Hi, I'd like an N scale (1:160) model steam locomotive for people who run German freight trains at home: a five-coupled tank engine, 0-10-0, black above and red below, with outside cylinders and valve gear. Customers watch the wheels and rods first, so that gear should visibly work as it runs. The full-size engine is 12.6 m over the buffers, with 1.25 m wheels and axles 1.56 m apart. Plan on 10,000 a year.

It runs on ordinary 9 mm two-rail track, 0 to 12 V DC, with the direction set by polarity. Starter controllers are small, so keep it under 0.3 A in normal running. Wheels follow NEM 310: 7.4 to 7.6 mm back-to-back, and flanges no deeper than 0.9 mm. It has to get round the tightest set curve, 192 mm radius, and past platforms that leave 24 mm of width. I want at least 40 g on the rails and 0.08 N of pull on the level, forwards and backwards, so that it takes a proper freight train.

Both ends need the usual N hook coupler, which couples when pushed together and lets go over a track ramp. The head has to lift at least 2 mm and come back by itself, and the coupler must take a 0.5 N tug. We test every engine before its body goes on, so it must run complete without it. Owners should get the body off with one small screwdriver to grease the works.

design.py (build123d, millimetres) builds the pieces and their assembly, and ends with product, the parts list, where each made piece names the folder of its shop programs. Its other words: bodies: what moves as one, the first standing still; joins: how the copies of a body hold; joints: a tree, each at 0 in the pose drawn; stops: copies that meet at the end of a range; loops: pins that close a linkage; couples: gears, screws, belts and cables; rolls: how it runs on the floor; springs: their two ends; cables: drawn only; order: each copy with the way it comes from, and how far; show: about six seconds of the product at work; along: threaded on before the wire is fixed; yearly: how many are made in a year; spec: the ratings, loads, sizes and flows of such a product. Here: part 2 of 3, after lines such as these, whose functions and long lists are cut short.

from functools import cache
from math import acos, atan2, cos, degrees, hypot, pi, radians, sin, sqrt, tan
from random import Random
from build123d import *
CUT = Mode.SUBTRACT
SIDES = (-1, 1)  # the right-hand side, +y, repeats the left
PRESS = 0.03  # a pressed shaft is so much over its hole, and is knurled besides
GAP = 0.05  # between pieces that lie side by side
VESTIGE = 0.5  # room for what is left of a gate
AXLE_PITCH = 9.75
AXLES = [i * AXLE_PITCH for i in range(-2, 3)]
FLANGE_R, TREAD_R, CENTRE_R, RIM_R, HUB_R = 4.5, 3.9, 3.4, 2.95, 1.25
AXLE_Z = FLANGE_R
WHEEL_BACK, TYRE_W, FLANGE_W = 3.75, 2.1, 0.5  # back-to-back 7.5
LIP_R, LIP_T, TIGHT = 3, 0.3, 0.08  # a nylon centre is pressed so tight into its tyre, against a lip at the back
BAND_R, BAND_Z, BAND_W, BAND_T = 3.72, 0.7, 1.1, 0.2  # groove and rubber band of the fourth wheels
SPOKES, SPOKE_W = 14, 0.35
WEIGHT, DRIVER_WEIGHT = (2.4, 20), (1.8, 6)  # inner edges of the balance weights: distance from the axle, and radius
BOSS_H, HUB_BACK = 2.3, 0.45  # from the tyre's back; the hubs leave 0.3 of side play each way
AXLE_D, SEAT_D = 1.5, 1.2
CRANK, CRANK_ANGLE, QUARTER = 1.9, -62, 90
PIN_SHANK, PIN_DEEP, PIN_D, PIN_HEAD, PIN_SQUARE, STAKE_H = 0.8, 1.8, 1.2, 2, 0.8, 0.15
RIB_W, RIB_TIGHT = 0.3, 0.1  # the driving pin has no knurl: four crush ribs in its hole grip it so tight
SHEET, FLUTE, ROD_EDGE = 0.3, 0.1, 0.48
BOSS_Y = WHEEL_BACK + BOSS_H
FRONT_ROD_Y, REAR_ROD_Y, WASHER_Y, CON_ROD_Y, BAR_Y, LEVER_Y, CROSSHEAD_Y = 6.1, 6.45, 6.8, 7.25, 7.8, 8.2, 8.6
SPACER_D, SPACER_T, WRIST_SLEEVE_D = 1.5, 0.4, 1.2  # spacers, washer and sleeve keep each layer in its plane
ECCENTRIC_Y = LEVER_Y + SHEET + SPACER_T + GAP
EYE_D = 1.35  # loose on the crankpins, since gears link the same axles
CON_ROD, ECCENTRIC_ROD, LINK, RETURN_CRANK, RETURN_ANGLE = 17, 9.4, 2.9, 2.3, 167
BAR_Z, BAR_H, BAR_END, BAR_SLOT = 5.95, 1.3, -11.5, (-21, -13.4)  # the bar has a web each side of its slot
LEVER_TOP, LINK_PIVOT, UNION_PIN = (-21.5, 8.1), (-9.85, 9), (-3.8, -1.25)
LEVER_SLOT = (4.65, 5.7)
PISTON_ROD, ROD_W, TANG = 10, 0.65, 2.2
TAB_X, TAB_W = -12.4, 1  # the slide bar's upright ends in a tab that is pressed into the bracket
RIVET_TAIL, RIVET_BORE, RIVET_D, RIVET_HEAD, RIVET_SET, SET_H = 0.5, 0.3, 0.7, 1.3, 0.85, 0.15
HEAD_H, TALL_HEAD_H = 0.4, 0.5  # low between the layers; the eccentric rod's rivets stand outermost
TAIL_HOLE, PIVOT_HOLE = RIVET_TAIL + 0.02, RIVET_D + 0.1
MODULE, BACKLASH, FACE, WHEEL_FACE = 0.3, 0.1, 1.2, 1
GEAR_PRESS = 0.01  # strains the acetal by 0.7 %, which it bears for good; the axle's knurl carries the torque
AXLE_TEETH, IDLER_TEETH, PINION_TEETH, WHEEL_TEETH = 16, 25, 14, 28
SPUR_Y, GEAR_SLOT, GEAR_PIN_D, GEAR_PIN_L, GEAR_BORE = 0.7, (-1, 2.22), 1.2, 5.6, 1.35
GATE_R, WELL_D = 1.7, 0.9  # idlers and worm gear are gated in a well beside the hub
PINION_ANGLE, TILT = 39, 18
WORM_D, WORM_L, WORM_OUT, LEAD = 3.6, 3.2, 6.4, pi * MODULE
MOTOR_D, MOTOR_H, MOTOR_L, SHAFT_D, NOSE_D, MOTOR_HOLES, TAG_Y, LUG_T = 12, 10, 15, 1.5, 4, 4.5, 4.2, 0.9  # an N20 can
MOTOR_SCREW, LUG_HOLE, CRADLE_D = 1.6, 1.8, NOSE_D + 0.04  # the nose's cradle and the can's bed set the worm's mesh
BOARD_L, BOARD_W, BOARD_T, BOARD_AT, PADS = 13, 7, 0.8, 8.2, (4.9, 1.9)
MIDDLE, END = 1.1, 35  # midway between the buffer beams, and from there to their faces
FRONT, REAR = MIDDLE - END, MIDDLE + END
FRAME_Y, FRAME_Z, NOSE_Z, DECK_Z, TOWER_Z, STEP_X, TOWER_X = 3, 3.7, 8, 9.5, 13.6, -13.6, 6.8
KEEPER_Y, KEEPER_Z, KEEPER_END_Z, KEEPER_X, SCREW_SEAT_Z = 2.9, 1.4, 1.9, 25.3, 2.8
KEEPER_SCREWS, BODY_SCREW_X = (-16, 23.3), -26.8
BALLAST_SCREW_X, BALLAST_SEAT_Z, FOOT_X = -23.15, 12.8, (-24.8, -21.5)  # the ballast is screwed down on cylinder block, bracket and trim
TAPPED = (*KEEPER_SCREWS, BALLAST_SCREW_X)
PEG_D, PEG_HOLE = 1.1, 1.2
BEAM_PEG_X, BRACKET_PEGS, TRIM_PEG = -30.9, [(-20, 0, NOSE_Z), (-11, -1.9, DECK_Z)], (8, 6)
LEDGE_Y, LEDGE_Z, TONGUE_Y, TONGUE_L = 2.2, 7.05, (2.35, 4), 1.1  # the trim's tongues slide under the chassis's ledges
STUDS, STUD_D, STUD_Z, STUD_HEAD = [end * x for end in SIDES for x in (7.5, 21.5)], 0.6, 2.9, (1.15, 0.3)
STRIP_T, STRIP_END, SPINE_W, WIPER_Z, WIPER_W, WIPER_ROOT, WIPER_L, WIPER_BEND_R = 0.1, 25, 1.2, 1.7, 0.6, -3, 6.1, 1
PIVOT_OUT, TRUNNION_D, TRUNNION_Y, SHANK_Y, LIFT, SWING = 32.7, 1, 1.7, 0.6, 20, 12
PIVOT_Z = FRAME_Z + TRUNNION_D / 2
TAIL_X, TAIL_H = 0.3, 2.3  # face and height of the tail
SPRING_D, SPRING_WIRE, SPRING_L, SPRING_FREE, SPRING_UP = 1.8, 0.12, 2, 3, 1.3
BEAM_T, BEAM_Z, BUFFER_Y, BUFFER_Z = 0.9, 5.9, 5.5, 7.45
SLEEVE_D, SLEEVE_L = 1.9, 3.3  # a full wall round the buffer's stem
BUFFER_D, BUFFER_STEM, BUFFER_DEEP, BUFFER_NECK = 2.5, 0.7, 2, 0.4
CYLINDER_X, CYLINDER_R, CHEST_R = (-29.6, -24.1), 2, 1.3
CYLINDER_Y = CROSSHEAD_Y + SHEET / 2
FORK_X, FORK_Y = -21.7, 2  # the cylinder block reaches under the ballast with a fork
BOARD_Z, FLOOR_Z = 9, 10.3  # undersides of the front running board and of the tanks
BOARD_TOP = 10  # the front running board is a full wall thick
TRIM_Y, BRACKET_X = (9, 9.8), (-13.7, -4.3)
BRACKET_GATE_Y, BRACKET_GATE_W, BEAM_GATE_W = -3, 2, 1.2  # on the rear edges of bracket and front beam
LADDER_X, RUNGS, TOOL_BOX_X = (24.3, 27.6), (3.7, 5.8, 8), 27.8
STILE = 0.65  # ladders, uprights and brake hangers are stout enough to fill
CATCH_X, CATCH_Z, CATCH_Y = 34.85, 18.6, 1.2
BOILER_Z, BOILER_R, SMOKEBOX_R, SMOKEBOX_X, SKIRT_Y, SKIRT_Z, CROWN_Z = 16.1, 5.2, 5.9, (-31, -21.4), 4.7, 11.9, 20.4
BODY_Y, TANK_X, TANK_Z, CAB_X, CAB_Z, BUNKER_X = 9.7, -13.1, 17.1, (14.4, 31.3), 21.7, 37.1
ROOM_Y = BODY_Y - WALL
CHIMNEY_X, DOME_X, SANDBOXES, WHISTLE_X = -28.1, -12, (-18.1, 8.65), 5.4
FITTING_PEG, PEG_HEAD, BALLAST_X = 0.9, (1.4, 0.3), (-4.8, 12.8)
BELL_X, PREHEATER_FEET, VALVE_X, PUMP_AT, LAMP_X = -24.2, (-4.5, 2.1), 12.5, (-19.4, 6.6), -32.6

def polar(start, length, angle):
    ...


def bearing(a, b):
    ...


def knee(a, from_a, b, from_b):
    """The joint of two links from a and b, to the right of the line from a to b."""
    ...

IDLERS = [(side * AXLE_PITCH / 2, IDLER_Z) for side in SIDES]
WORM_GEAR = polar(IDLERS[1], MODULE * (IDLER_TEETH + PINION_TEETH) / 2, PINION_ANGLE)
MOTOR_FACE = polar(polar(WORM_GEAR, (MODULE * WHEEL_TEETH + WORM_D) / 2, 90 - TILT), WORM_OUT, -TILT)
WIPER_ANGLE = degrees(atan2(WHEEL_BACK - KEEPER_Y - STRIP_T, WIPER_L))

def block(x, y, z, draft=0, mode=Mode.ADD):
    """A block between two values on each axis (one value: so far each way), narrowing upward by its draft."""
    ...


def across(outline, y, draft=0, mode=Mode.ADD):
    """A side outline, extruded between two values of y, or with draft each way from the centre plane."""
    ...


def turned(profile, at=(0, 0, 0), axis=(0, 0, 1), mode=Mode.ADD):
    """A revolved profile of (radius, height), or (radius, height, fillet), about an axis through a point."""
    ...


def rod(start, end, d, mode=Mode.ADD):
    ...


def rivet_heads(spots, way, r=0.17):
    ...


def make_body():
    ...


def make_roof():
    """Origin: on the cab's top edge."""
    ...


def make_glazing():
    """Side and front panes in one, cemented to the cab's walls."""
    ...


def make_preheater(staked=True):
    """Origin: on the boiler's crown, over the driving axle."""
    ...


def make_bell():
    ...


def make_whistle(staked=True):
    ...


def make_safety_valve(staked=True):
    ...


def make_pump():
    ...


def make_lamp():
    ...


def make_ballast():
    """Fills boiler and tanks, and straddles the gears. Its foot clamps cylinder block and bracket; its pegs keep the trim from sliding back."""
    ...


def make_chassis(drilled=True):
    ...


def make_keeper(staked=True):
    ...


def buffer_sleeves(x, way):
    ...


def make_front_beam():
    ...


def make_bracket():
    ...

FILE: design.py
def make_frame_trim():
    with BuildPart() as trim:
        block((BRACKET_X[1] + GAP, REAR), TRIM_Y[1], (DECK_Z, FLOOR_Z))
        block((BRACKET_X[1], TOWER_X), (GEAR_SLOT[0] - 0.1, GEAR_SLOT[1] + 0.1), (DECK_Z, FLOOR_Z), mode=CUT)  # openings for gears and motor
        block((TOWER_X - 1.6, 14), FRAME_Y, (DECK_Z, FLOOR_Z), mode=CUT)
        block((BRACKET_X[1], BRACKET_X[1] + GAP + VESTIGE), (BRACKET_GATE_Y - BRACKET_GATE_W / 2 - VESTIGE, 0), (DECK_Z, FLOOR_Z), mode=CUT)  # clears the bracket's gate
        block((12, CATCH_X - 1), 7.2, (DECK_Z, FLOOR_Z), mode=CUT)
        for side in SIDES:
            rod((TRIM_PEG[0], side * TRIM_PEG[1], DECK_Z), (TRIM_PEG[0], side * TRIM_PEG[1], FLOOR_Z), PEG_HOLE + 0.1, CUT)
        block((REAR - BEAM_T, REAR), TRIM_Y[1], (BEAM_Z, FLOOR_Z))
        for side in SIDES:  # tongues with the windows that they are moulded through, and ribs that stand on the chassis
            block((CATCH_X - 1, REAR - BEAM_T), (side * LEDGE_Y, side * (TONGUE_Y[1] + 0.15)), (DECK_Z, FLOOR_Z), mode=CUT)
            block((REAR - BEAM_T - TONGUE_L, REAR), [side * y for y in TONGUE_Y], (BEAM_Z, LEDGE_Z - 0.15))
            block((CATCH_X - 1, REAR), (side * 0.8, side * 1.5), (NOSE_Z, FLOOR_Z))
        across([(CATCH_X - 0.95, FLOOR_Z), (CATCH_X + 0.08, FLOOR_Z), (CATCH_X, CATCH_Z), (CATCH_X + 0.7, CATCH_Z), (CATCH_X + 0.7, CATCH_Z + 0.15), (CATCH_X - 0.1, CATCH_Z + 1.3),
                (CATCH_X - 0.7, CATCH_Z + 1.3)], CATCH_Y)  # catch for the body
        for side in SIDES:
            y = [side * y for y in TRIM_Y]
            with BuildSketch(Plane.XZ.offset(-min(y))):
                with Locations(((TOOL_BOX_X + REAR) / 2, (BEAM_Z + FLOOR_Z) / 2)):
                    Rectangle(REAR - TOOL_BOX_X, FLOOR_Z - BEAM_Z)
                with Locations(*[(x, (RUNGS[0] + FLOOR_Z) / 2) for x in LADDER_X]):
                    Rectangle(STILE, FLOOR_Z - RUNGS[0])
                with Locations(*[(sum(LADDER_X) / 2, z) for z in RUNGS]):
                    Rectangle(LADDER_X[1] - LADDER_X[0] + STILE, STILE)
                with Locations((2.6, 9.1)):  # drain cup, and a pipe with its clip, under the tank
                    Circle(0.7)
                with Locations((-2.8, 9.45)):
                    SlotOverall(2.8, 0.4)
                    Rectangle(0.8, 0.8)
            extrude(amount=TRIM_Y[0] - TRIM_Y[1])
            with BuildSketch(Plane.XZ.offset(-side * TRIM_Y[1])):  # lid, hinges and rivets of the tool box
                with Locations((32.5, 9.6)):
                    Rectangle(6.2, 0.3)
                with Locations((30.7, 6.6), (34.7, 6.6), (28.7, 9.6)):
                    Rectangle(0.45, 0.7)
                with Locations(*[(29.5, 6.5 + i * 0.6) for i in range(5)], (28.3, 6.5), (28.9, 6.5)):
                    Circle(0.13)
            extrude(amount=-side * 0.12)
            for x in (BALLAST_X[1] + 0.1, TOOL_BOX_X):  # lugs that centre the body and stop the ballast
                block((x, x + 3), (side * 7.8, side * (ROOM_Y - 0.1)), (FLOOR_Z, FLOOR_Z + 1))
        buffer_sleeves(REAR, 1)
    return trim.part

def make_cylinders():
    front, rear = CYLINDER_X
    chest = (CYLINDER_Y - 0.1, BOARD_Z - CHEST_R)
    spindle, inner = (BAR_Y + SHEET / 2, LEVER_TOP[1]), CYLINDER_Y - CYLINDER_R
    with BuildPart() as cylinders:
        with BuildSketch(Plane.YZ.offset((front + rear) / 2)):
            Polygon((0, NOSE_Z), (FRAME_Y + GAP, NOSE_Z), (FRAME_Y + GAP, 6.2), (3.9, 6.2), (3.9, 7.2), (inner, 7.2), (inner, AXLE_Z), (CYLINDER_Y + CYLINDER_R - 0.1, AXLE_Z),
                    (chest[0] + CHEST_R - 0.05, chest[1]), (chest[0], BOARD_Z - 0.02), (0, BOARD_Z - 0.02), align=None)
            with Locations((CYLINDER_Y, AXLE_Z)):
                Circle(CYLINDER_R + 0.02)
            with Locations(chest):
                Circle(CHEST_R - 0.02)
        extrude(amount=(rear - front) / 2, both=True, taper=0.5)
        block((front, rear), (0, FRAME_Y), (NOSE_Z, BOARD_Z))
        block((rear, FORK_X), (0, FORK_Y), (NOSE_Z, BOARD_Z))
        block((front, front + VESTIGE), (0, BEAM_GATE_W / 2 + 2 * VESTIGE), (NOSE_Z, BOARD_Z), mode=CUT)  # clears the front beam's gate
        turned([(0, 0), (1.5, 0), (1.4, 0.3), (0.6, 0.35), (0.58, 2), (0.5, 2.1), (0.45, 6.6), (0, 6.7)], (front, CYLINDER_Y, AXLE_Z), (-1, 0, 0))  # cover and tail rod guard
        turned([(0, 0), (0.7, 0), (0.6, 1.4), (0.25, 1.5), (0.2, 1.9), (0, 1.9)], (front, chest[0], chest[1] + 0.2), (-1, 0, 0))
        rod((rear - 0.1, *spindle), (rear + 1, *spindle), 1.4)  # valve spindle guide
        with BuildSketch(Plane.XZ.offset(-CYLINDER_Y - 0.45)):  # drain cocks, stout enough to fill
            with Locations(((front + rear) / 2, 2.1)):
                Rectangle(rear - front - 0.2, 1.6)
                with Locations((0, 0.1)), GridLocations(1.6, 1, 3, 1):
                    Rectangle(1.05, 0.5, mode=CUT)
        extrude(amount=0.9)
        for x, way in ((front, -1), (rear, 1)):  # cover bolts
            with BuildSketch(Plane((x, CYLINDER_Y, AXLE_Z), x_dir=(0, 1, 0), z_dir=(way, 0, 0))):
                with PolarLocations(CYLINDER_R - 0.28, 8):
                    Circle(0.15)
            extrude(amount=0.15)
        rivet_heads([(x, CYLINDER_Y + 1.56 - 0.14 * i, 5.8 + 0.6 * i) for x in (front + 0.45, rear - 0.45) for i in range(3)], (0, 1, 0.2), 0.15)  # on the cladding
        turned([(0, 0), (0.7, 0), (0.65, 1), (0.3, 1.05), (0.25, 1.4), (0, 1.4)], ((front + rear) / 2, CYLINDER_Y + 0.6, 7.2), (0, 1, 0))  # relief valve
        rod((front + 0.3, CYLINDER_Y, AXLE_Z), (rear, CYLINDER_Y, AXLE_Z), 0.95, CUT)
        for z in (BAR_Z, LEVER_TOP[1]):  # the corners of the slide bar's two tangs bite into these holes
            rod((rear - TANG - 0.2, spindle[0], z), (rear + 1.1, spindle[0], z), hypot(ROD_W, SHEET) - 0.08, CUT)
        mirror(about=Plane.XZ)
        with BuildSketch(Plane.XY.offset(NOSE_Z)):
            with Locations((BODY_SCREW_X + 3, 0)):
                SlotCenterToCenter(6, 1.9)
        extrude(amount=1, mode=CUT)
    return cylinders.part


def buffer_profile():
    r = (BUFFER_STEM + PRESS) / 2
    return [(0, -BUFFER_DEEP), (r - 0.1, -BUFFER_DEEP), (r, 0.15 - BUFFER_DEEP), (r, 0), (0.5, 0), (0.5, BUFFER_NECK), (BUFFER_D / 2, BUFFER_NECK), (BUFFER_D / 2, BUFFER_NECK + 0.3),
            (0.7, BUFFER_NECK + 0.52), (0, BUFFER_NECK + 0.6)]


def make_buffer():
    """The stem is knurled, and drawn plain"""
    with BuildPart() as buffer:
        turned(buffer_profile())
    return buffer.part


def make_coupler():
    """Origin: the middle of the T-tail; +x points away from the engine."""
    r, h = TRUNNION_D / 2, 1.25
    with BuildPart() as coupler:
        block((0, 4.8), SHANK_Y, r)
        rod((0, -TRUNNION_Y, 0), (0, TRUNNION_Y, 0), TRUNNION_D)
        block((-r, TAIL_X), 0.9, (0, TAIL_H))  # tail that the spring presses
        turned([(0, 0), (0.7, 0), (0.55, 0.5), (0, 0.5)], (-r, 0, SPRING_UP), (-1, 0, 0))
        with BuildSketch():
            Polygon((4.4, SHANK_Y), (4.4, -0.9), (5.5, -2.3), (9.8, -2.3), (9.8, -1.4), (6, -1.4), (5.5, -0.8), (5.5, SHANK_Y), align=None)
        extrude(amount=h, both=True, taper=4)
        across([(8, -h), (8.9, -h), (10.2, 0), (8.9, h), (8, h)], (-1.8, 0.9))  # hook with a wedge nose and a square pulling face
        turned([(0, -3.2), (0.42, -3.2, 0.25), (0.48, -0.5), (0, -0.5)], (4.95, 0, 0))
    return coupler.part


def make_spring():
    """A coil, drawn as a tube at its fitted length"""
    with BuildPart() as spring:
        rod((0, 0, 0), (0, 0, SPRING_L), SPRING_D)
        Hole(SPRING_D / 2 - SPRING_WIRE)
    return spring.part


def pickup_flat():
    """The strip's blank: x along the engine, y up from the floor."""
    with BuildSketch() as flat:
        with Locations((0, STUD_Z)):
            RectangleRounded(2 * STRIP_END, SPINE_W, 0.3)
        for x in AXLES:
            with Locations((x + WIPER_ROOT - 0.8, (WIPER_Z - WIPER_W / 2 + STUD_Z) / 2)):
                Rectangle(0.8, STUD_Z - WIPER_Z + WIPER_W / 2)
            with Locations((x + WIPER_ROOT + WIPER_L / 2 - 0.5, WIPER_Z)):
                RectangleRounded(WIPER_L + 1, WIPER_W, 0.2)
        with Locations(*[(x, STUD_Z) for x in (*STUDS, 0.7 - STRIP_END, STRIP_END - 0.7)]):
            Circle(STUD_D / 2 + 0.08, mode=CUT)
    return flat.sketch


def make_pickup():
    """Five wipers that press on the backs of the tyres."""
    allowance = radians(WIPER_ANGLE) * (WIPER_BEND_R + STRIP_T / 2)
    with BuildPart() as strip:
        extrude(pickup_flat(), STRIP_T)
        for x in AXLES:
            root = x + WIPER_ROOT - allowance / 2
            y = (WIPER_Z - WIPER_W, WIPER_Z + WIPER_W / 2 + 0.1)
            bend = Axis((root, 0, STRIP_T + WIPER_BEND_R), (0, -1, 0))
            wiper = strip.part & block((root + allowance, root + WIPER_L + 0.5), y, 1, mode=Mode.PRIVATE)
            block((root, root + WIPER_L + 0.5), y, 1, mode=CUT)
            revolve(Plane((root, WIPER_Z, STRIP_T / 2), x_dir=(0, 1, 0), z_dir=(1, 0, 0)) * Face.make_rect(WIPER_W, STRIP_T), bend, WIPER_ANGLE)
            add(wiper.translate((-allowance, 0, 0)).rotate(bend, WIPER_ANGLE))
    return strip.part


# ---------------------------------------------------------------- wheels and drive

TYRE_PROFILE = [(LIP_R, 0), (FLANGE_R, 0), (FLANGE_R, FLANGE_W - 0.2, 0.2), (TREAD_R + 0.04, FLANGE_W, 0.25), (TREAD_R - 0.04, TYRE_W, 0.15), (CENTRE_R, TYRE_W),
                (CENTRE_R, LIP_T, 0.2), (LIP_R, LIP_T)]


def ring(r, wall, z, width, mode=Mode.ADD):
    turned([(r, z), (r + wall, z), (r + wall, z + width), (r, z + width)], mode=mode)


def make_tyre():
    """Origin: the middle of its back, as for the wheel centres and traction tyres."""
    with BuildPart() as tyre:
        turned(TYRE_PROFILE)
    return tyre.part


def make_grooved_tyre():
    with BuildPart() as tyre:
        turned(TYRE_PROFILE)
        ring(BAND_R, 2 * BAND_T, BAND_Z, BAND_W, CUT)
    return tyre.part


def make_traction_tyre():
    """A rubber band, as stretched into its groove."""
    with BuildPart() as band:
        ring(BAND_R, BAND_T, BAND_Z, BAND_W)
    return band.part

def make_wheel_centre(weight=WEIGHT, square=False):
    r, (weight_at, weight_r) = CENTRE_R + TIGHT / 2, weight
    with BuildPart() as centre:
        turned([(RIM_R, LIP_T), (CENTRE_R - 0.2, LIP_T), (r, LIP_T + 0.35), (r, TYRE_W), (RIM_R, TYRE_W)])
        turned([(0, -HUB_BACK), (1, -HUB_BACK), (HUB_R, 0.1), (HUB_R, TYRE_W - 0.05), (HUB_R - 0.1, TYRE_W + GAP), (0, TYRE_W + GAP)])
        with BuildSketch(Plane.XY.offset(0.9)):
            with PolarLocations((HUB_R + RIM_R) / 2, SPOKES, 180 / SPOKES):
                Rectangle(RIM_R - HUB_R + 0.3, SPOKE_W)
        extrude(amount=1.05)
        with BuildSketch(Plane.XY.offset(LIP_T)):  # balance weight and crank
            Circle(RIM_R + 0.1)
            with Locations((weight_r - weight_at, 0)):
                Circle(weight_r, mode=CUT)
            with Locations((CRANK, 0)):
                Rectangle(2.3, 1.7)
        extrude(amount=TYRE_W - LIP_T)
        rod((CRANK, 0, LIP_T), (CRANK, 0, BOSS_H), 1.8)
        Hole(SEAT_D / 2)
        with BuildSketch():
            with Locations((CRANK, 0)):
                Rectangle(PIN_SHANK, PIN_SHANK) if square else Circle(PIN_SHANK / 2)
                if square:
                    with PolarLocations(PIN_SHANK / 2, 4):
                        Rectangle(RIB_TIGHT - PRESS, RIB_W, mode=CUT)
        extrude(amount=BOSS_H, mode=CUT)
    return centre.part


def make_driver_centre():
    """Its square hole sets and keeps the return crank's angle."""
    return make_wheel_centre(DRIVER_WEIGHT, square=True)


def axle_profile():
    seat, shoulder, end = (SEAT_D + PRESS) / 2, WHEEL_BACK - HUB_BACK, WHEEL_BACK + TYRE_W + GAP
    half = [(AXLE_D / 2, shoulder), (seat, shoulder), (seat, end - 0.1), (seat - 0.08, end), (0, end)]
    return [(r, -z) for r, z in half[::-1]] + half


def make_axle():
    """Wheels and gear are pressed on knurls, in a jig that sets their angles and the back-to-back. The knurls are drawn plain at their mean size"""
    with BuildPart() as axle:
        turned(axle_profile())
    return axle.part


def gear(teeth, z, helix=0):
    """Involute teeth of 20 degrees, the first on +x, between two heights; helix is right-handed."""
    pitch = MODULE * teeth / 2
    base, root, tip = pitch * cos(radians(20)), pitch - 1.25 * MODULE, pitch + 0.95 * MODULE
    involute = lambda r: tan(a := acos(min(base / r, 1))) - a
    half = lambda r: degrees((pi * MODULE - BACKLASH) / 4 / pitch + involute(pitch) - involute(r))
    flank = [max(base, root + 0.05), pitch + 0.3 * MODULE, tip]
    at = lambda r, way: polar((0, 0), r, way * half(r))
    with BuildSketch() as tooth:
        with BuildLine():
            Polyline(at(flank[0], 1), at(root - 0.1, 1), at(root - 0.1, -1), at(flank[0], -1))
            for way in SIDES:
                ThreePointArc(*[at(r, way) for r in flank])
            Line(at(tip, -1), at(tip, 1))
        make_face()
    with BuildSketch(Plane.XY.offset(z[0])) as outline:
        Circle(root)
        with PolarLocations(0, teeth):
            add(tooth.sketch)
    if helix:
        twist = degrees((z[1] - z[0]) * tan(radians(helix)) / pitch)
        add(Solid.extrude_linear_with_rotation(outline.sketch.face().rotate(Axis.Z, -twist / 2), (0, 0, z[0]), (0, 0, z[1] - z[0]), twist))
    else:
        extrude(outline.sketch, z[1] - z[0])


SPUR = (-SPUR_Y - FACE, -SPUR_Y)
AXLE_SPUR = (SPUR[0] + 0.1, SPUR[1] + 0.3)  # stays in mesh, and off the wall, over the side play
IDLER_THRUST, WORM_THRUST = SPUR[0] - 0.1, WHEEL_FACE / 2 + 0.15  # the hubs' ends on the gate's side, which run on the chassis


def make_axle_gear():
    with BuildPart() as wheel:
        gear(AXLE_TEETH, AXLE_SPUR)
        rod((0, 0, AXLE_SPUR[1]), (0, 0, 0.4), 3.8)
        Hole((AXLE_D - GEAR_PRESS) / 2)
    return wheel.part


def gate_well(thrust, way):
    """Keeps the gate's vestige under the hub's end, and so off the chassis."""
    turned([(0, -VESTIGE), (WELL_D / 2 - 0.05, -VESTIGE), (WELL_D / 2, 0), (0, 0)], (GATE_R, 0, thrust), (0, 0, way), CUT)


def make_idler():
    with BuildPart() as wheel:
        gear(IDLER_TEETH, SPUR)
        rod((0, 0, IDLER_THRUST), (0, 0, 0.82), 2.4)
        gate_well(IDLER_THRUST, -1)
        Hole(GEAR_BORE / 2)
    return wheel.part


def make_worm_gear():
    """Worm wheel and pinion in one; the wheel's teeth slant by the worm's lead angle."""
    with BuildPart() as wheel:
        gear(WHEEL_TEETH, (-WHEEL_FACE / 2, WHEEL_FACE / 2), degrees(atan2(MODULE, WORM_D)))
        gear(PINION_TEETH, (SPUR[0], -WHEEL_FACE / 2))
        rod((0, 0, SPUR[0] - 0.12), (0, 0, WORM_THRUST), 2.4)
        gate_well(WORM_THRUST, 1)
        Hole(GEAR_BORE / 2)
    return wheel.part


def gear_pin_profile():
    r, end = (GEAR_PIN_D + PRESS) / 2, GEAR_PIN_L / 2
    return [(0, -end), (r - 0.1, -end), (r, 0.2 - end), (r, end - 0.2), (r - 0.1, end), (0, end)]


def make_gear_pin():
    """Knurled at one end, and drawn plain"""
    with BuildPart() as pin:
        turned(gear_pin_profile())
    return pin.part


WORM_ROOT, WORM_TIP, GROOVE_FLOOR = WORM_D / 2 - 1.25 * MODULE, WORM_D / 2 + MODULE, 0.28


def make_worm():
    """One start, right-handed; origin in its middle, where the groove passes +x."""
    flare = GROOVE_FLOOR / 2 + (WORM_TIP + 0.05 - WORM_ROOT) * tan(radians(20))
    with BuildPart() as groove:
        with BuildLine():
            Helix(LEAD, LEAD, WORM_ROOT)
        with BuildSketch(Plane.XZ):
            Polygon((WORM_ROOT, -GROOVE_FLOOR / 2), (WORM_TIP + 0.05, -flare), (WORM_TIP + 0.05, flare), (WORM_ROOT, GROOVE_FLOOR / 2), align=None)
        sweep(is_frenet=True)
    with BuildPart() as worm:
        Cylinder(WORM_TIP, WORM_L, rotation=(0, 0, 90))
        for turn in range(-3, 3):
            add(groove.part.translate((0, 0, turn * LEAD)), mode=CUT)
        Hole(SHAFT_D / 2)
    return worm.part


def motor_plane():
    """On the motor's face: z along the shaft toward the worm, x toward the worm wheel."""
    return Plane((MOTOR_FACE[0], 0, MOTOR_FACE[1]), x_dir=(-sin(radians(TILT)), 0, -cos(radians(TILT))), z_dir=(-cos(radians(TILT)), 0, sin(radians(TILT))))


def make_motor_can():
    with BuildPart() as can:
        with BuildSketch():
            Circle(MOTOR_D / 2)
            Rectangle(MOTOR_H, MOTOR_D + 1, mode=Mode.INTERSECT)
        extrude(amount=-MOTOR_L)
        rod((0, 0, 0), (0, 0, 0.8), NOSE_D)
        rod((0, 0, -MOTOR_L - 0.5), (0, 0, -MOTOR_L), 3)
        rod((0, 0, 1 - MOTOR_L), (0, 0, 1), SHAFT_D + 0.06, CUT)
        for side in SIDES:
            rod((0, side * MOTOR_HOLES, -2), (0, side * MOTOR_HOLES, 0), MOTOR_SCREW, CUT)
            block((-2.2, -1), (side * TAG_Y - 0.15, side * TAG_Y + 0.15), (-MOTOR_L - 1.2, -MOTOR_L))  # solder tags
    return can.part


def make_motor_shaft():
    with BuildPart() as shaft:
        rod((0, 0, 1.1 - MOTOR_L), (0, 0, WORM_OUT), SHAFT_D)
        rod((0, 0, WORM_OUT - WORM_L / 2), (0, 0, WORM_OUT + WORM_L / 2), SHAFT_D + 0.05)  # over the knurl, which bites into the drilled worm
    return shaft.part


def make_board():
    """Two chokes and a capacitor against radio noise."""
    with BuildPart() as board:
        block(BOARD_L / 2, BOARD_W / 2, (0, BOARD_T))
    return board.part


def make_screw(d, length, head_d, head_h):
    with BuildPart() as screw:
        turned([(0, -length), (0.35 * d, -length), (d / 2, 0.15 * d - length), (d / 2, 0), (head_d / 2, 0), (head_d / 2, head_h, 0.4 * head_h), (0, head_h)])
        with Locations((0, 0, head_h)):
            for turn in (0, 90):
                Box(0.55 * head_d, 0.35, head_h, rotation=(0, 0, turn), mode=CUT)
    return screw.part


# ---------------------------------------------------------------- rods and valve gear

def crankpin_profile(journal):
    r = (PIN_SHANK + PRESS) / 2
    return [(0, -PIN_DEEP), (r - 0.08, -PIN_DEEP), (r, 0.15 - PIN_DEEP), (r, 0), (PIN_D / 2, 0), (PIN_D / 2, journal), (PIN_HEAD / 2, journal), (PIN_HEAD / 2, journal + 0.15),
            (PIN_HEAD / 2 - 0.25, journal + 0.25), (0, journal + 0.25)]


SHORT_JOURNAL, LONG_JOURNAL, DRIVING_JOURNAL = (y + SHEET + GAP - BOSS_Y for y in (FRONT_ROD_Y, REAR_ROD_Y, CON_ROD_Y))
CRANK_SEAT = LEVER_Y - BOSS_Y
DRIVING_PROFILE = crankpin_profile(DRIVING_JOURNAL)[4:-3] + [(PIN_HEAD / 2, CRANK_SEAT)]


def make_crankpin(journal):
    """Origin: on the wheel's boss. The shank is knurled, and drawn plain"""
    with BuildPart() as pin:
        turned(crankpin_profile(journal))
    return pin.part


def make_driving_pin(staked=True):
    """Carries both coupling rods and the connecting rod. One square is pressed into the wheel; the other is centre-punched over the return crank."""
    top, shank = CRANK_SEAT + SHEET, (PIN_SHANK + PRESS) / 2
    with BuildPart() as pin:
        block(shank, shank, (-PIN_DEEP, 0))
        chamfer(pin.faces().sort_by(Axis.Z)[0].edges(), 0.08)
        turned([(0, 0), *DRIVING_PROFILE, (0, CRANK_SEAT)])
        block(PIN_SQUARE / 2, PIN_SQUARE / 2, (CRANK_SEAT, top if staked else top + 2.3 * STAKE_H))
        if staked:
            turned([(0, top), (0.7, top), (0.7, top + STAKE_H), (0, top + STAKE_H)])
            turned([(0, top - STAKE_H), (0.2, top + STAKE_H), (0, top + STAKE_H)], mode=CUT)
    return pin.part


SHORT_SHOULDER, GUIDE_SHOULDER, WRIST_SHOULDER = (CROSSHEAD_Y - y + GAP for y in (LEVER_Y, BAR_Y, CON_ROD_Y))
ECCENTRIC_SHOULDER = ECCENTRIC_Y - LEVER_Y + GAP
WRIST_SLEEVE_L = CROSSHEAD_Y - CON_ROD_Y - SHEET - GAP
FLARE = [(RIVET_TAIL / 2 + 0.05, -SHEET - SET_H), (RIVET_SET / 2, -SHEET - SET_H), (RIVET_SET / 2, -SHEET)]


def rivet_profile(shoulder, head, end=FLARE):
    top = shoulder + head
    return [(0, -SHEET), (RIVET_BORE / 2, -SHEET), *end, (RIVET_TAIL / 2, -SHEET), (RIVET_TAIL / 2, 0), (RIVET_D / 2, 0), (RIVET_D / 2, shoulder), (RIVET_HEAD / 2, shoulder),
            (RIVET_HEAD / 2, top - 0.1), (0.45, top), (0.2, top), (0, top - 0.08)]


def make_rivet(shoulder, head=HEAD_H):
    """Origin: where the shoulder bears on the plate that the hollow tail is flared over. The other plate turns on the shoulder. The blank is annealed after heading."""
    with BuildPart() as rivet:
        turned(rivet_profile(shoulder, head))
    return rivet.part


def make_spacer(d=SPACER_D, hole=PIVOT_HOLE, length=SPACER_T):
    with BuildPart() as spacer:
        rod((0, 0, 0), (0, 0, length), d)
        Hole(hole / 2)
    return spacer.part


def make_rod_washer():
    return make_spacer(PIN_HEAD + 0.2, EYE_D)


def make_wrist_sleeve():
    return make_spacer(WRIST_SLEEVE_D, length=WRIST_SLEEVE_L)


def stamping(outline, eyes, holes, slots=(), flutes=(), square=False):
    """A flat link: a polygon with round eyes (x, y, d), less holes (x, y, d), slots (x0, x1, width) and flutes (x0, x1, width)."""
    with BuildPart() as link:
        with BuildSketch() as blank:
            Polygon(*outline, align=None)
            for x, y, d in eyes:
                with Locations((x, y)):
                    Circle(d / 2)
            for x, y, d in holes:
                with Locations((x, y)):
                    Circle(d / 2, mode=CUT)
            for x0, x1, width in slots:
                with Locations(((x0 + x1) / 2, 0)):
                    SlotCenterToCenter(x1 - x0, width, mode=CUT)
            if square:
                Rectangle(PIN_SQUARE + 0.02, PIN_SQUARE + 0.02, -RETURN_ANGLE, mode=CUT)
        extrude(amount=SHEET)
        for x0, x1, width in flutes:  # a flute is sunk, and stands out behind
            for z, mode in ((0, Mode.ADD), (SHEET, CUT)):
                with BuildSketch(Plane(((x0 + x1) / 2, 0, z), x_dir=(1, 0, 0), z_dir=(0, 0, -1))):
                    Rectangle(x1 - x0 + 2 * FLUTE, width + 2 * FLUTE)
                extrude(amount=FLUTE, taper=45, mode=mode)
    return link.part


def both_edges(half):
    return half + [(x, -y) for x, y in half[::-1]]


ROD_EYES = [i * AXLE_PITCH for i in range(3)]
FRONT_FLUTES = [(x + 1.8, x + AXLE_PITCH - 1.8, 0.3) for x in ROD_EYES[:2]]
REAR_FLUTES = [(2, AXLE_PITCH - 1.4, 0.3), (AXLE_PITCH + 2.5, 2 * AXLE_PITCH - 1.5, 0.3)]
CON_FLUTES, ECCENTRIC_FLUTES = [(1.9, CON_ROD - 1.6, 0.3)], [(1.1, ECCENTRIC_ROD - 1.1, 0.3)]


def make_front_rod():
    """Origin of each rod: its eye on the driving pin."""
    return stamping(both_edges([(0, ROD_EDGE), (ROD_EYES[2], ROD_EDGE)]), [(x, 0, 2.4) for x in ROD_EYES], [(x, 0, EYE_D) for x in ROD_EYES], flutes=FRONT_FLUTES)


def make_rear_rod():
    _, mid, end = ROD_EYES
    edge = [(0, 1.1), (1.3, 1), (2.1, ROD_EDGE), (mid - 1.5, ROD_EDGE), (mid - 0.6, 1.1), (mid + 1.3, 1), (mid + 2.5, ROD_EDGE), (end - 2, ROD_EDGE),
            (end - 1.1, 1.15), (end - 0.4, 1.25), (end - 0.35, 1.45), (end + 0.35, 1.45), (end + 0.4, 1.25), (end + 1, 1.1), (end + 1.3, 0.5)]
    return stamping(both_edges(edge), [(0, 0, 2.5), (mid, 0, 2.6)], [(x, 0, EYE_D) for x in ROD_EYES], flutes=REAR_FLUTES)


def make_con_rod():
    edge = [(0, 1.3), (1, 1.1), (1.9, 0.6), (CON_ROD, ROD_EDGE)]
    return stamping(both_edges(edge), [(0, 0, 3), (CON_ROD, 0, 1.4)], [(0, 0, EYE_D - GAP), (CON_ROD, 0, TAIL_HOLE)], flutes=CON_FLUTES)


def make_eccentric_rod():
    ends = (0, ECCENTRIC_ROD)
    return stamping(both_edges([(x, ROD_EDGE) for x in ends]), [(x, 0, 1.7) for x in ends], [(x, 0, PIVOT_HOLE) for x in ends], flutes=ECCENTRIC_FLUTES)


def make_return_crank():
    return stamping(both_edges([(0, 0.8), (RETURN_CRANK, 0.5)]), [(0, 0, 1.9), (RETURN_CRANK, 0, 1.3)], [(RETURN_CRANK, 0, TAIL_HOLE)], square=True)


def make_expansion_link():
    """Origin: its pivot; +x points to its foot."""
    return stamping([(-0.9, -0.65), (-1.1, -0.1), (0, 0.55), (1.4, 0.6), (LINK, 0.35), (LINK, -0.35), (1.4, -0.2), (0, -0.4)], [(0, 0, 1.9), (LINK, 0, 1.3)], [(0, 0, PIVOT_HOLE), (LINK, 0, TAIL_HOLE)])


def make_combination_lever():
    top, foot = LEVER_SLOT
    return stamping(both_edges([(0, 0.35), (top - 1, 0.35), (top - 0.3, 0.67), (foot, 0.67)]), [(0, 0, 1.6), (foot, 0, 1.45)], [(0, 0, PIVOT_HOLE)], [(top, foot, PIVOT_HOLE)])


def pointed(x, z=0):
    """The forward end of a rod or tang, from its upper edge to its lower; the point leads it into its hole."""
    return [(x + 0.5, z + ROD_W / 2), (x, z + 0.15), (x, z - 0.15), (x + 0.5, z - ROD_W / 2)]


def make_crosshead():
    """With piston rod and union link. Origin: the wrist pin."""
    guide, w, (ux, uz) = BAR_Z - AXLE_Z, ROD_W / 2, UNION_PIN
    outline = [*pointed(-PISTON_ROD), (-0.5, -w), (-0.3, uz + 0.22), (ux, uz + 0.22), (ux, uz - 0.25), (0.4, uz - 0.25), (0.9, 0), (0.9, 0.55), (1.7, 0.6), (1.9, 0.8), (1.9, 2.2), (1.7, 2.4),
               (-1.5, 2.4), (-1.7, 2.2), (-1.7, 0.8), (-1.5, 0.65), (-0.6, 0.65), (-0.6, w)]
    return stamping(outline, [(0, 0, 1.7), (ux, uz, 1.1)], [(0, 0, PIVOT_HOLE), (0, guide, TAIL_HOLE), (ux, uz, TAIL_HOLE), (-1.1, guide, 0.4), (1.2, guide, 0.4)])


def make_slide_bar():
    """One frame with the valve spindle and the radius rod, which stands still as in mid gear: two tangs go into the cylinder block and a tab into the bracket.
    Origin: on the bar's centre line, over the driving axle. The crosshead's guide rivet runs in the slot."""
    face, h, w, t = CYLINDER_X[1], BAR_H / 2, ROD_W / 2, TAB_W / 2
    (x, z), (px, pz), (_, deck) = ((x, z - BAR_Z) for x, z in (LEVER_TOP, LINK_PIVOT, (TAB_X, DECK_Z)))
    front, rear = TAB_X - t - 0.2, TAB_X + t + 0.2  # the upright, in the link bearer's shadow
    bar = [(TAB_X - t, h), (face + 2.6, h), (face + 0.5, w), *pointed(face - TANG), (face + 0.5, -w), (face + 2.6, -h), (BAR_END - 1.5, -h), (BAR_END - 1.2, -0.1), (BAR_END - 0.6, -0.1),
           (BAR_END - 0.6, -3.3), (BAR_END, -3.3), (BAR_END, h), (rear, h)]
    link_arm = [(rear, z - 0.1), (px, pz - 0.5), (px, pz + 0.3), (rear, z + 0.8)]
    tab = [(TAB_X + u, deck + v) for u, v in ((t + 0.2, 0), (t, 0), (t, 0.6), (t - 0.1, 0.75), (0.1 - t, 0.75), (-t, 0.6), (-t, 0), (-t - 0.2, 0))]
    radius_rod = [(front, z + 0.75), (-15.2, z + 0.75), (-15.3, z + 0.45), (x, z + 0.6), (x, z + w), *pointed(face - TANG, z), (x, z - w), (x, z - 0.15), (TAB_X - t, z - 0.4)]
    return stamping(bar + link_arm + tab + radius_rod, [(x, z, 1.4), (px, pz, 1.3)], [(x, z, TAIL_HOLE), (px, pz, TAIL_HOLE)], [(*BAR_SLOT, PIVOT_HOLE)])


# ---------------------------------------------------------------- places

def motion(side):
    """Where the pins of one side's rods stand: x and z."""
    angle = CRANK_ANGLE + QUARTER * (side > 0)
    cranks = [polar((x, AXLE_Z), CRANK, angle) for x in AXLES]
    wrist = cranks[2][0] - sqrt(CON_ROD**2 - (cranks[2][1] - AXLE_Z) ** 2)
    eccentric = polar(cranks[2], RETURN_CRANK, angle + RETURN_ANGLE)
    return dict(side=side, angle=angle, cranks=cranks, pin=cranks[2], wrist=(wrist, AXLE_Z), guide=(wrist, BAR_Z), union=(wrist + UNION_PIN[0], AXLE_Z + UNION_PIN[1]),
                eccentric=eccentric, foot=knee(LINK_PIVOT, LINK, eccentric, ECCENTRIC_ROD))


def facing(at, y, angle=0, way=-1):
    """At x, z and y, with the piece's z along way * y and its x at an angle above the horizontal."""
    return Plane((at[0], y, at[1]), x_dir=(cos(radians(angle)), 0, sin(radians(angle))), z_dir=(0, way, 0)).location


def outward(m, at, y, angle=0):
    return facing(at, m["side"] * y, angle, m["side"])


def inward(m, at, y):
    return facing(at, m["side"] * y, 0, -m["side"])


def upright(m, at, y, angle=0):
    """A flat link that lies the same way round on both sides."""
    return facing(at, m["side"] * y + SHEET * (m["side"] > 0), angle)


def meshed(driver, teeth, turn, centre, own_teeth):
    """The angle of a gear's first tooth, from that of the gear it meshes with."""
    line = bearing(driver, centre)
    return line + 180 + 180 / own_teeth - (turn - line) * teeth / own_teeth


MOTION = [motion(side) for side in SIDES]
MOTOR = motor_plane().location
BOARD = MOTOR * Plane((-MOTOR_H / 2, 0, -BOARD_AT), x_dir=(0, 0, -1), z_dir=(-1, 0, 0)).location
ENDS = [Location((MIDDLE + end * PIVOT_OUT, 0, PIVOT_Z), (0, 0, 90 - 90 * end)) for end in SIDES]
SPRING_SEAT = Plane((-TRUNNION_D / 2, 0, SPRING_UP), z_dir=(-1, 0, 0)).location

if __name__ == "__main__":
    hubs = [(x, AXLE_Z) for x in AXLES]
    rear_idler = meshed(WORM_GEAR, PINION_TEETH, 90 - TILT, IDLERS[1], IDLER_TEETH)
    third, fourth = (meshed(IDLERS[1], IDLER_TEETH, rear_idler, hubs[i], AXLE_TEETH) for i in (2, 3))
    front_idler = meshed(hubs[2], AXLE_TEETH, third, IDLERS[0], IDLER_TEETH)
    second = meshed(IDLERS[0], IDLER_TEETH, front_idler, hubs[1], AXLE_TEETH)
    wheels = lambda *axles: [outward(m, hubs[i], WHEEL_BACK, m["angle"]) for i in axles for m in MOTION]
    pins = lambda *axles: [outward(m, m["cranks"][i], BOSS_Y) for i in axles for m in MOTION]
    copies = lambda piece, places: [place * piece for place in places]
    pairs = lambda piece, place: [place(m) * piece for m in MOTION]
    crown = BOILER_Z + BOILER_R
    rivets = [place for m in MOTION for place in (outward(m, LEVER_TOP, BAR_Y + SHEET), outward(m, LINK_PIVOT, BAR_Y + SHEET), inward(m, m["union"], CROSSHEAD_Y))]
    eccentric_ends = [outward(m, m[end], LEVER_Y + SHEET) for m in MOTION for end in ("foot", "eccentric")]
    assembly = Compound(children=[
        Location() * make_chassis(),  # Chassis-1
        Location() * make_keeper(),  # Keeper-1

        *pairs(make_pickup(), lambda m: outward(m, (0, 0), KEEPER_Y, 90 + 90 * m["side"])),  # Pickup
        *copies(make_screw(1.6, 4, 3.2, 1.3), [Location((x, 0, SCREW_SEAT_Z), (180, 0, 0)) for x in KEEPER_SCREWS]),  # Keeper screw
        *copies(make_axle(), [facing(hub, 0) for hub in hubs]),  # Axle
        *copies(make_tyre(), wheels(0, 1, 2, 4)),  # Tyre
        *copies(make_grooved_tyre(), wheels(3)),  # Grooved tyre
        *copies(make_traction_tyre(), wheels(3)),  # Traction tyre
        *copies(make_wheel_centre(), wheels(0, 1, 3, 4)),  # Wheel centre
        *copies(make_driver_centre(), wheels(2)),  # Driver centre
        *copies(make_axle_gear(), [facing(hub, 0, turn) for hub, turn in zip(hubs[1:], (second, third, fourth))]),  # Axle gear
        *copies(make_idler(), [facing(at, 0, turn) for at, turn in zip(IDLERS, (front_idler, rear_idler))]),  # Idler
        facing(WORM_GEAR, 0, 90 - TILT) * make_worm_gear(),  # Worm gear-1
        *copies(make_gear_pin(), [facing(at, 0) for at in IDLERS + [WORM_GEAR]]),  # Gear pin
        MOTOR * make_motor_can(),  # Motor can-1
        MOTOR * make_motor_shaft(),  # Motor shaft-1
        MOTOR * Pos(Z=WORM_OUT) * make_worm(),  # Worm-1
        *copies(make_screw(MOTOR_SCREW, 2.5, 2.4, 0.55), [MOTOR * Pos(0, side * MOTOR_HOLES, LUG_T) for side in SIDES]),  # Motor screw
        BOARD * make_board(),  # Board-1
        *pairs(make_front_rod(), lambda m: outward(m, m["pin"], FRONT_ROD_Y, 180)),  # Front rod
        *pairs(make_rear_rod(), lambda m: outward(m, m["pin"], REAR_ROD_Y)),  # Rear rod
        *copies(make_crankpin(SHORT_JOURNAL), pins(0, 1)),  # Front crankpin
        *copies(make_crankpin(LONG_JOURNAL), pins(3, 4)),  # Rear crankpin
        *pairs(make_driving_pin(), lambda m: outward(m, m["pin"], BOSS_Y, m["angle"])),  # Driving pin
        *pairs(make_rod_washer(), lambda m: outward(m, m["pin"], WASHER_Y)),  # Rod washer
        *pairs(make_return_crank(), lambda m: upright(m, m["pin"], LEVER_Y, m["angle"] + RETURN_ANGLE)),  # Return crank
        *pairs(make_con_rod(), lambda m: outward(m, m["pin"], CON_ROD_Y, bearing(m["pin"], m["wrist"]))),  # Connecting rod
        *pairs(make_eccentric_rod(), lambda m: outward(m, m["eccentric"], ECCENTRIC_Y, bearing(m["eccentric"], m["foot"]))),  # Eccentric rod
        *pairs(make_expansion_link(), lambda m: upright(m, LINK_PIVOT, LEVER_Y, bearing(LINK_PIVOT, m["foot"]))),  # Expansion link
        *pairs(make_combination_lever(), lambda m: upright(m, LEVER_TOP, LEVER_Y, bearing(LEVER_TOP, m["union"]))),  # Combination lever
        *pairs(make_crosshead(), lambda m: upright(m, m["wrist"], CROSSHEAD_Y)),  # Crosshead
        *pairs(make_slide_bar(), lambda m: upright(m, (0, BAR_Z), BAR_Y)),  # Slide bar
        *copies(make_rivet(SHORT_SHOULDER), rivets),  # Rivet
        *pairs(make_rivet(GUIDE_SHOULDER), lambda m: inward(m, m["guide"], CROSSHEAD_Y)),  # Guide rivet
        *copies(make_rivet(ECCENTRIC_SHOULDER, TALL_HEAD_H), eccentric_ends),  # Eccentric rivet
        *copies(make_spacer(), eccentric_ends + [outward(m, m["guide"], BAR_Y + SHEET + GAP) for m in MOTION]),  # Spacer
        *pairs(make_rivet(WRIST_SHOULDER), lambda m: outward(m, m["wrist"], CON_ROD_Y + SHEET)),  # Wrist pin
        *pairs(make_wrist_sleeve(), lambda m: outward(m, m["wrist"], CON_ROD_Y + SHEET)),  # Wrist sleeve
        Location() * make_cylinders(),  # Cylinder block-1
        Location() * make_bracket(),  # Valve gear bracket-1
        Location() * make_front_beam(),  # Front beam-1
        Location() * make_frame_trim(),  # Frame trim-1
        *copies(make_buffer(), [Plane((MIDDLE + end * (END + SLEEVE_L), side * BUFFER_Y, BUFFER_Z), z_dir=(end, 0, 0)).location for end in SIDES for side in SIDES]),  # Buffer
        *copies(make_coupler(), ENDS),  # Coupler
        *copies(make_spring(), [end * SPRING_SEAT for end in ENDS]),  # Coupler spring
        Location() * make_ballast(),  # Ballast-1
        Pos(BALLAST_SCREW_X, 0, BALLAST_SEAT_Z) * make_screw(1.6, 8, 3.2, 1.3),  # Ballast screw-1
        Location() * make_body(),  # Body-1
        Location((BODY_SCREW_X, 0, SCREW_SEAT_Z), (180, 0, 0)) * make_screw(1.7, 10, 3.2, 1.4),  # Body screw-1
        Location() * make_glazing(),  # Glazing-1
        Pos(Z=CAB_Z) * make_roof(),  # Roof-1
        Pos(Z=crown) * make_preheater(),  # Preheater-1
        Pos(BELL_X, 0, BOILER_Z + SMOKEBOX_R) * make_bell(),  # Bell-1
        Pos(WHISTLE_X, 0, crown) * make_whistle(),  # Whistle-1
        Pos(VALVE_X, 0, crown) * make_safety_valve(),  # Safety valve-1
        *copies(make_pump(), [Pos(PUMP_AT[0], side * PUMP_AT[1], BOARD_TOP) for side in SIDES]),  # Pump
        *copies(make_lamp(), [Pos(LAMP_X, side * BUFFER_Y, BOARD_TOP) for side in SIDES]),  # Lamp
    ])


def named(piece, *numbers):
    return [f"{piece}-{n}" for n in numbers]


def made(name, material, finish, **more):
    return {name: {"folder": name.lower().replace(" ", "_"), "material": material, "finish": finish, **more}}


def hinge(name, at, y=0, on="frame", **more):
    return {"name": name, "type": "hinge", "on": on, "moves": name, "at": [at[0], y, at[1]], "axis": [0, 1, 0], **more}


def loop(first, second, at, y, **more):
    return {"between": [first, second], "at": [at[0], y, at[1]], "axis": [0, 1, 0], **more}


def put(copies, way=(0, 0, 1), travel=12):
    return {"put": copies, "from": list(way), "travel": travel}


def point(place, *local):
    return list((place * Pos(*local)).position)


BLACK, RED, ACETAL, SILVER = "#18191b paint", "#c8281e plastic", "acetal (POM)", "nickel silver"
RATIO = WHEEL_TEETH * AXLE_TEETH / PINION_TEETH
UP, DOWN, SHAFT_WAY, MOTOR_UP = (0, 0, 1), (0, 0, -1), list(motor_plane().z_dir), list(-motor_plane().x_dir)
MOTOR_NAME = "flat can DC motor, size N20 without gearbox, 12 V 1 W, 14000 rpm, knurled shaft 1.5"
CENTRES = [named("Wheel centre", 1, 2), named("Wheel centre", 3, 4), named("Driver centre", 1, 2), named("Wheel centre", 5, 6), named("Wheel centre", 7, 8)]
TYRES = [named("Tyre", 1, 2), named("Tyre", 3, 4), named("Tyre", 5, 6), named("Grooved tyre", 1, 2), named("Tyre", 7, 8)]
PINS = [named("Front crankpin", 1, 2), named("Front crankpin", 3, 4), named("Driving pin", 1, 2), named("Rear crankpin", 1, 2), named("Rear crankpin", 3, 4)]

pieces = {
    **made("Chassis", "zinc", "#6a1510 paint", threads=[{"male": False, "d": 1.6, "pitch": 0.35, "from": [x, 0, FRAME_Z], "to": [x, 0, NOSE_Z]} for x in TAPPED]),
    **made("Ballast", "zinc", "zinc"),
    **made("Glazing", "PS", "clear"),
    **made("Keeper", "PA6", RED, set=True),
    **made("Valve gear bracket", ACETAL, RED),
    **made("Pickup", "phosphor bronze", "phosphor bronze", flexible=True),
    "Traction tyre": {"bought": "N scale traction tyre, rubber band 6.5 bore x 1.1 x 0.2", "material": "rubber NBR", "finish": "black rubber", "grams": 0.01},
    **made("Worm", "brass C360", "brass"),
    **made("Buffer", "brass C260", "blackened steel"),  # blackened brass
    **made("Idler", "PA6", "black plastic"),
    **made("Axle", "stainless steel 304", "stainless steel"),
    **made("Gear pin", "cold-heading steel C10C", "blackened steel"),
    **made("Coupler spring", "stainless steel 304", "stainless steel"),
    **made("Board", "FR4", "black plastic"),  # black solder mask
    "Motor can": {"bought": MOTOR_NAME, "material": "steel", "finish": "blackened steel", "grams": 5,
                  "threads": [{"male": False, "d": MOTOR_SCREW, "pitch": 0.35, "from": [0, side * MOTOR_HOLES, 0], "to": [0, side * MOTOR_HOLES, -2]} for side in SIDES]},
    "Motor shaft": {"bought": MOTOR_NAME, "material": "stainless steel", "finish": "steel", "grams": 0.3},
    "Motor screw": {"bought": "miniature pan head screw M1.6 x 2.5, head 2.4, with locking patch", "material": "stainless steel 304", "finish": "stainless steel", "grams": 0.05,
                    "threads": [{"male": True, "d": MOTOR_SCREW, "pitch": 0.35, "from": [0, 0, 0], "to": [0, 0, -2.5]}]},
    "Keeper screw": {"bought": "ISO7045 M1.6x4"},
    "Ballast screw": {"bought": "ISO7045 M1.6x8"},
    "Body screw": {"bought": "TAPPING 1.7x10"},
}
for names, material, finish, more in (
    (("Body", "Roof", "Bell", "Pump", "Lamp"), "ABS", BLACK, {}),
    (("Preheater", "Whistle", "Safety valve"), "PA6", "#18191b plastic", {"set": True}),
    (("Tyre", "Grooved tyre"), "brass C360", "blackened steel", {}),  # black nickel on brass
    (("Cylinder block", "Coupler"), ACETAL, "#18191b plastic", {}),
    (("Axle gear", "Worm gear"), ACETAL, "black plastic", {}),
    (("Wheel centre", "Driver centre", "Front beam", "Frame trim"), "PA6", RED, {}),
    (("Front rod", "Rear rod", "Connecting rod", "Eccentric rod", "Return crank", "Expansion link", "Combination lever", "Crosshead", "Slide bar",
      "Front crankpin", "Rear crankpin", "Spacer", "Rod washer", "Wrist sleeve"), SILVER, "nickel", {}),
    (("Driving pin", "Rivet", "Guide rivet", "Eccentric rivet", "Wrist pin"), SILVER, "nickel", {"set": True}),
):
    for name in names:
        pieces |= made(name, material, finish, **more)

bodies = {"frame": ["Chassis-1"], "motor": ["Motor shaft-1", "Worm-1"], "worm gear": ["Worm gear-1"], "front idler": ["Idler-1"], "rear idler": ["Idler-2"],
          "front coupler": ["Coupler-1"], "rear coupler": ["Coupler-2"]}
joints = [hinge("motor", MOTOR_FACE, axis=SHAFT_WAY), hinge("worm gear", WORM_GEAR), hinge("front idler", IDLERS[0]), hinge("rear idler", IDLERS[1])]
# The ballast's screw clamps cylinder block and bracket to the chassis and shuts the trim in, so the engine runs without its body.
joins = [["Worm-1", "Motor shaft-1", "press"], ["Board-1", "Motor can-1", "glue"], ["Frame trim-1", "Body-1", "snap"], ["Front beam-1", "Chassis-1", "press"],
         *[[copy, "Chassis-1", "press"] for copy in named("Gear pin", 1, 2, 3)],
         *[[f"Buffer-{n}", "Front beam-1" if n < 3 else "Frame trim-1", "press"] for n in (1, 2, 3, 4)],
         *[[copy, "Body-1", "stake"] for copy in ("Preheater-1", "Whistle-1", "Safety valve-1")],
         *[[copy, "Body-1", "glue"] for copy in ("Roof-1", "Glazing-1", "Bell-1", *named("Pump", 1, 2), *named("Lamp", 1, 2))]]
loops, cables, wheelset_steps, gear_steps = [], [], [], []

for i, x in enumerate(AXLES):
    axle, gears, bands = f"Axle-{i + 1}", named("Axle gear", i) * (0 < i < 4), named("Traction tyre", 1, 2) * (i == 3)
    bodies[f"axle {i + 1}"] = [axle, *TYRES[i], *CENTRES[i], *PINS[i], *gears, *bands]
    joints.append(hinge(f"axle {i + 1}", (x, AXLE_Z)))  # it also slides by its side play
    joins += [[copy, axle, "press"] for copy in CENTRES[i] + gears] + [[band, tyre, "press"] for band, tyre in zip(bands, TYRES[i])]
    steps = [{"put": [axle]}] + [put(gears, (0, 1, 0))] * len(gears)
    for side, centre, tyre, pin in zip(SIDES, CENTRES[i], TYRES[i], PINS[i]):
        joins += [[centre, tyre, "press"], [pin, centre, "press"]]
        steps += [{"group": tyre, "steps": [{"put": [tyre]}, put([centre], (0, side, 0), 3)]}, put([f"@{tyre}"], (0, side, 0), 5)]
    steps += [put([band], (0, side, 0), 3) for band, side in zip(bands, SIDES)]
    wheelset_steps += [{"group": axle, "steps": steps}, put([f"@{axle}"], DOWN)]
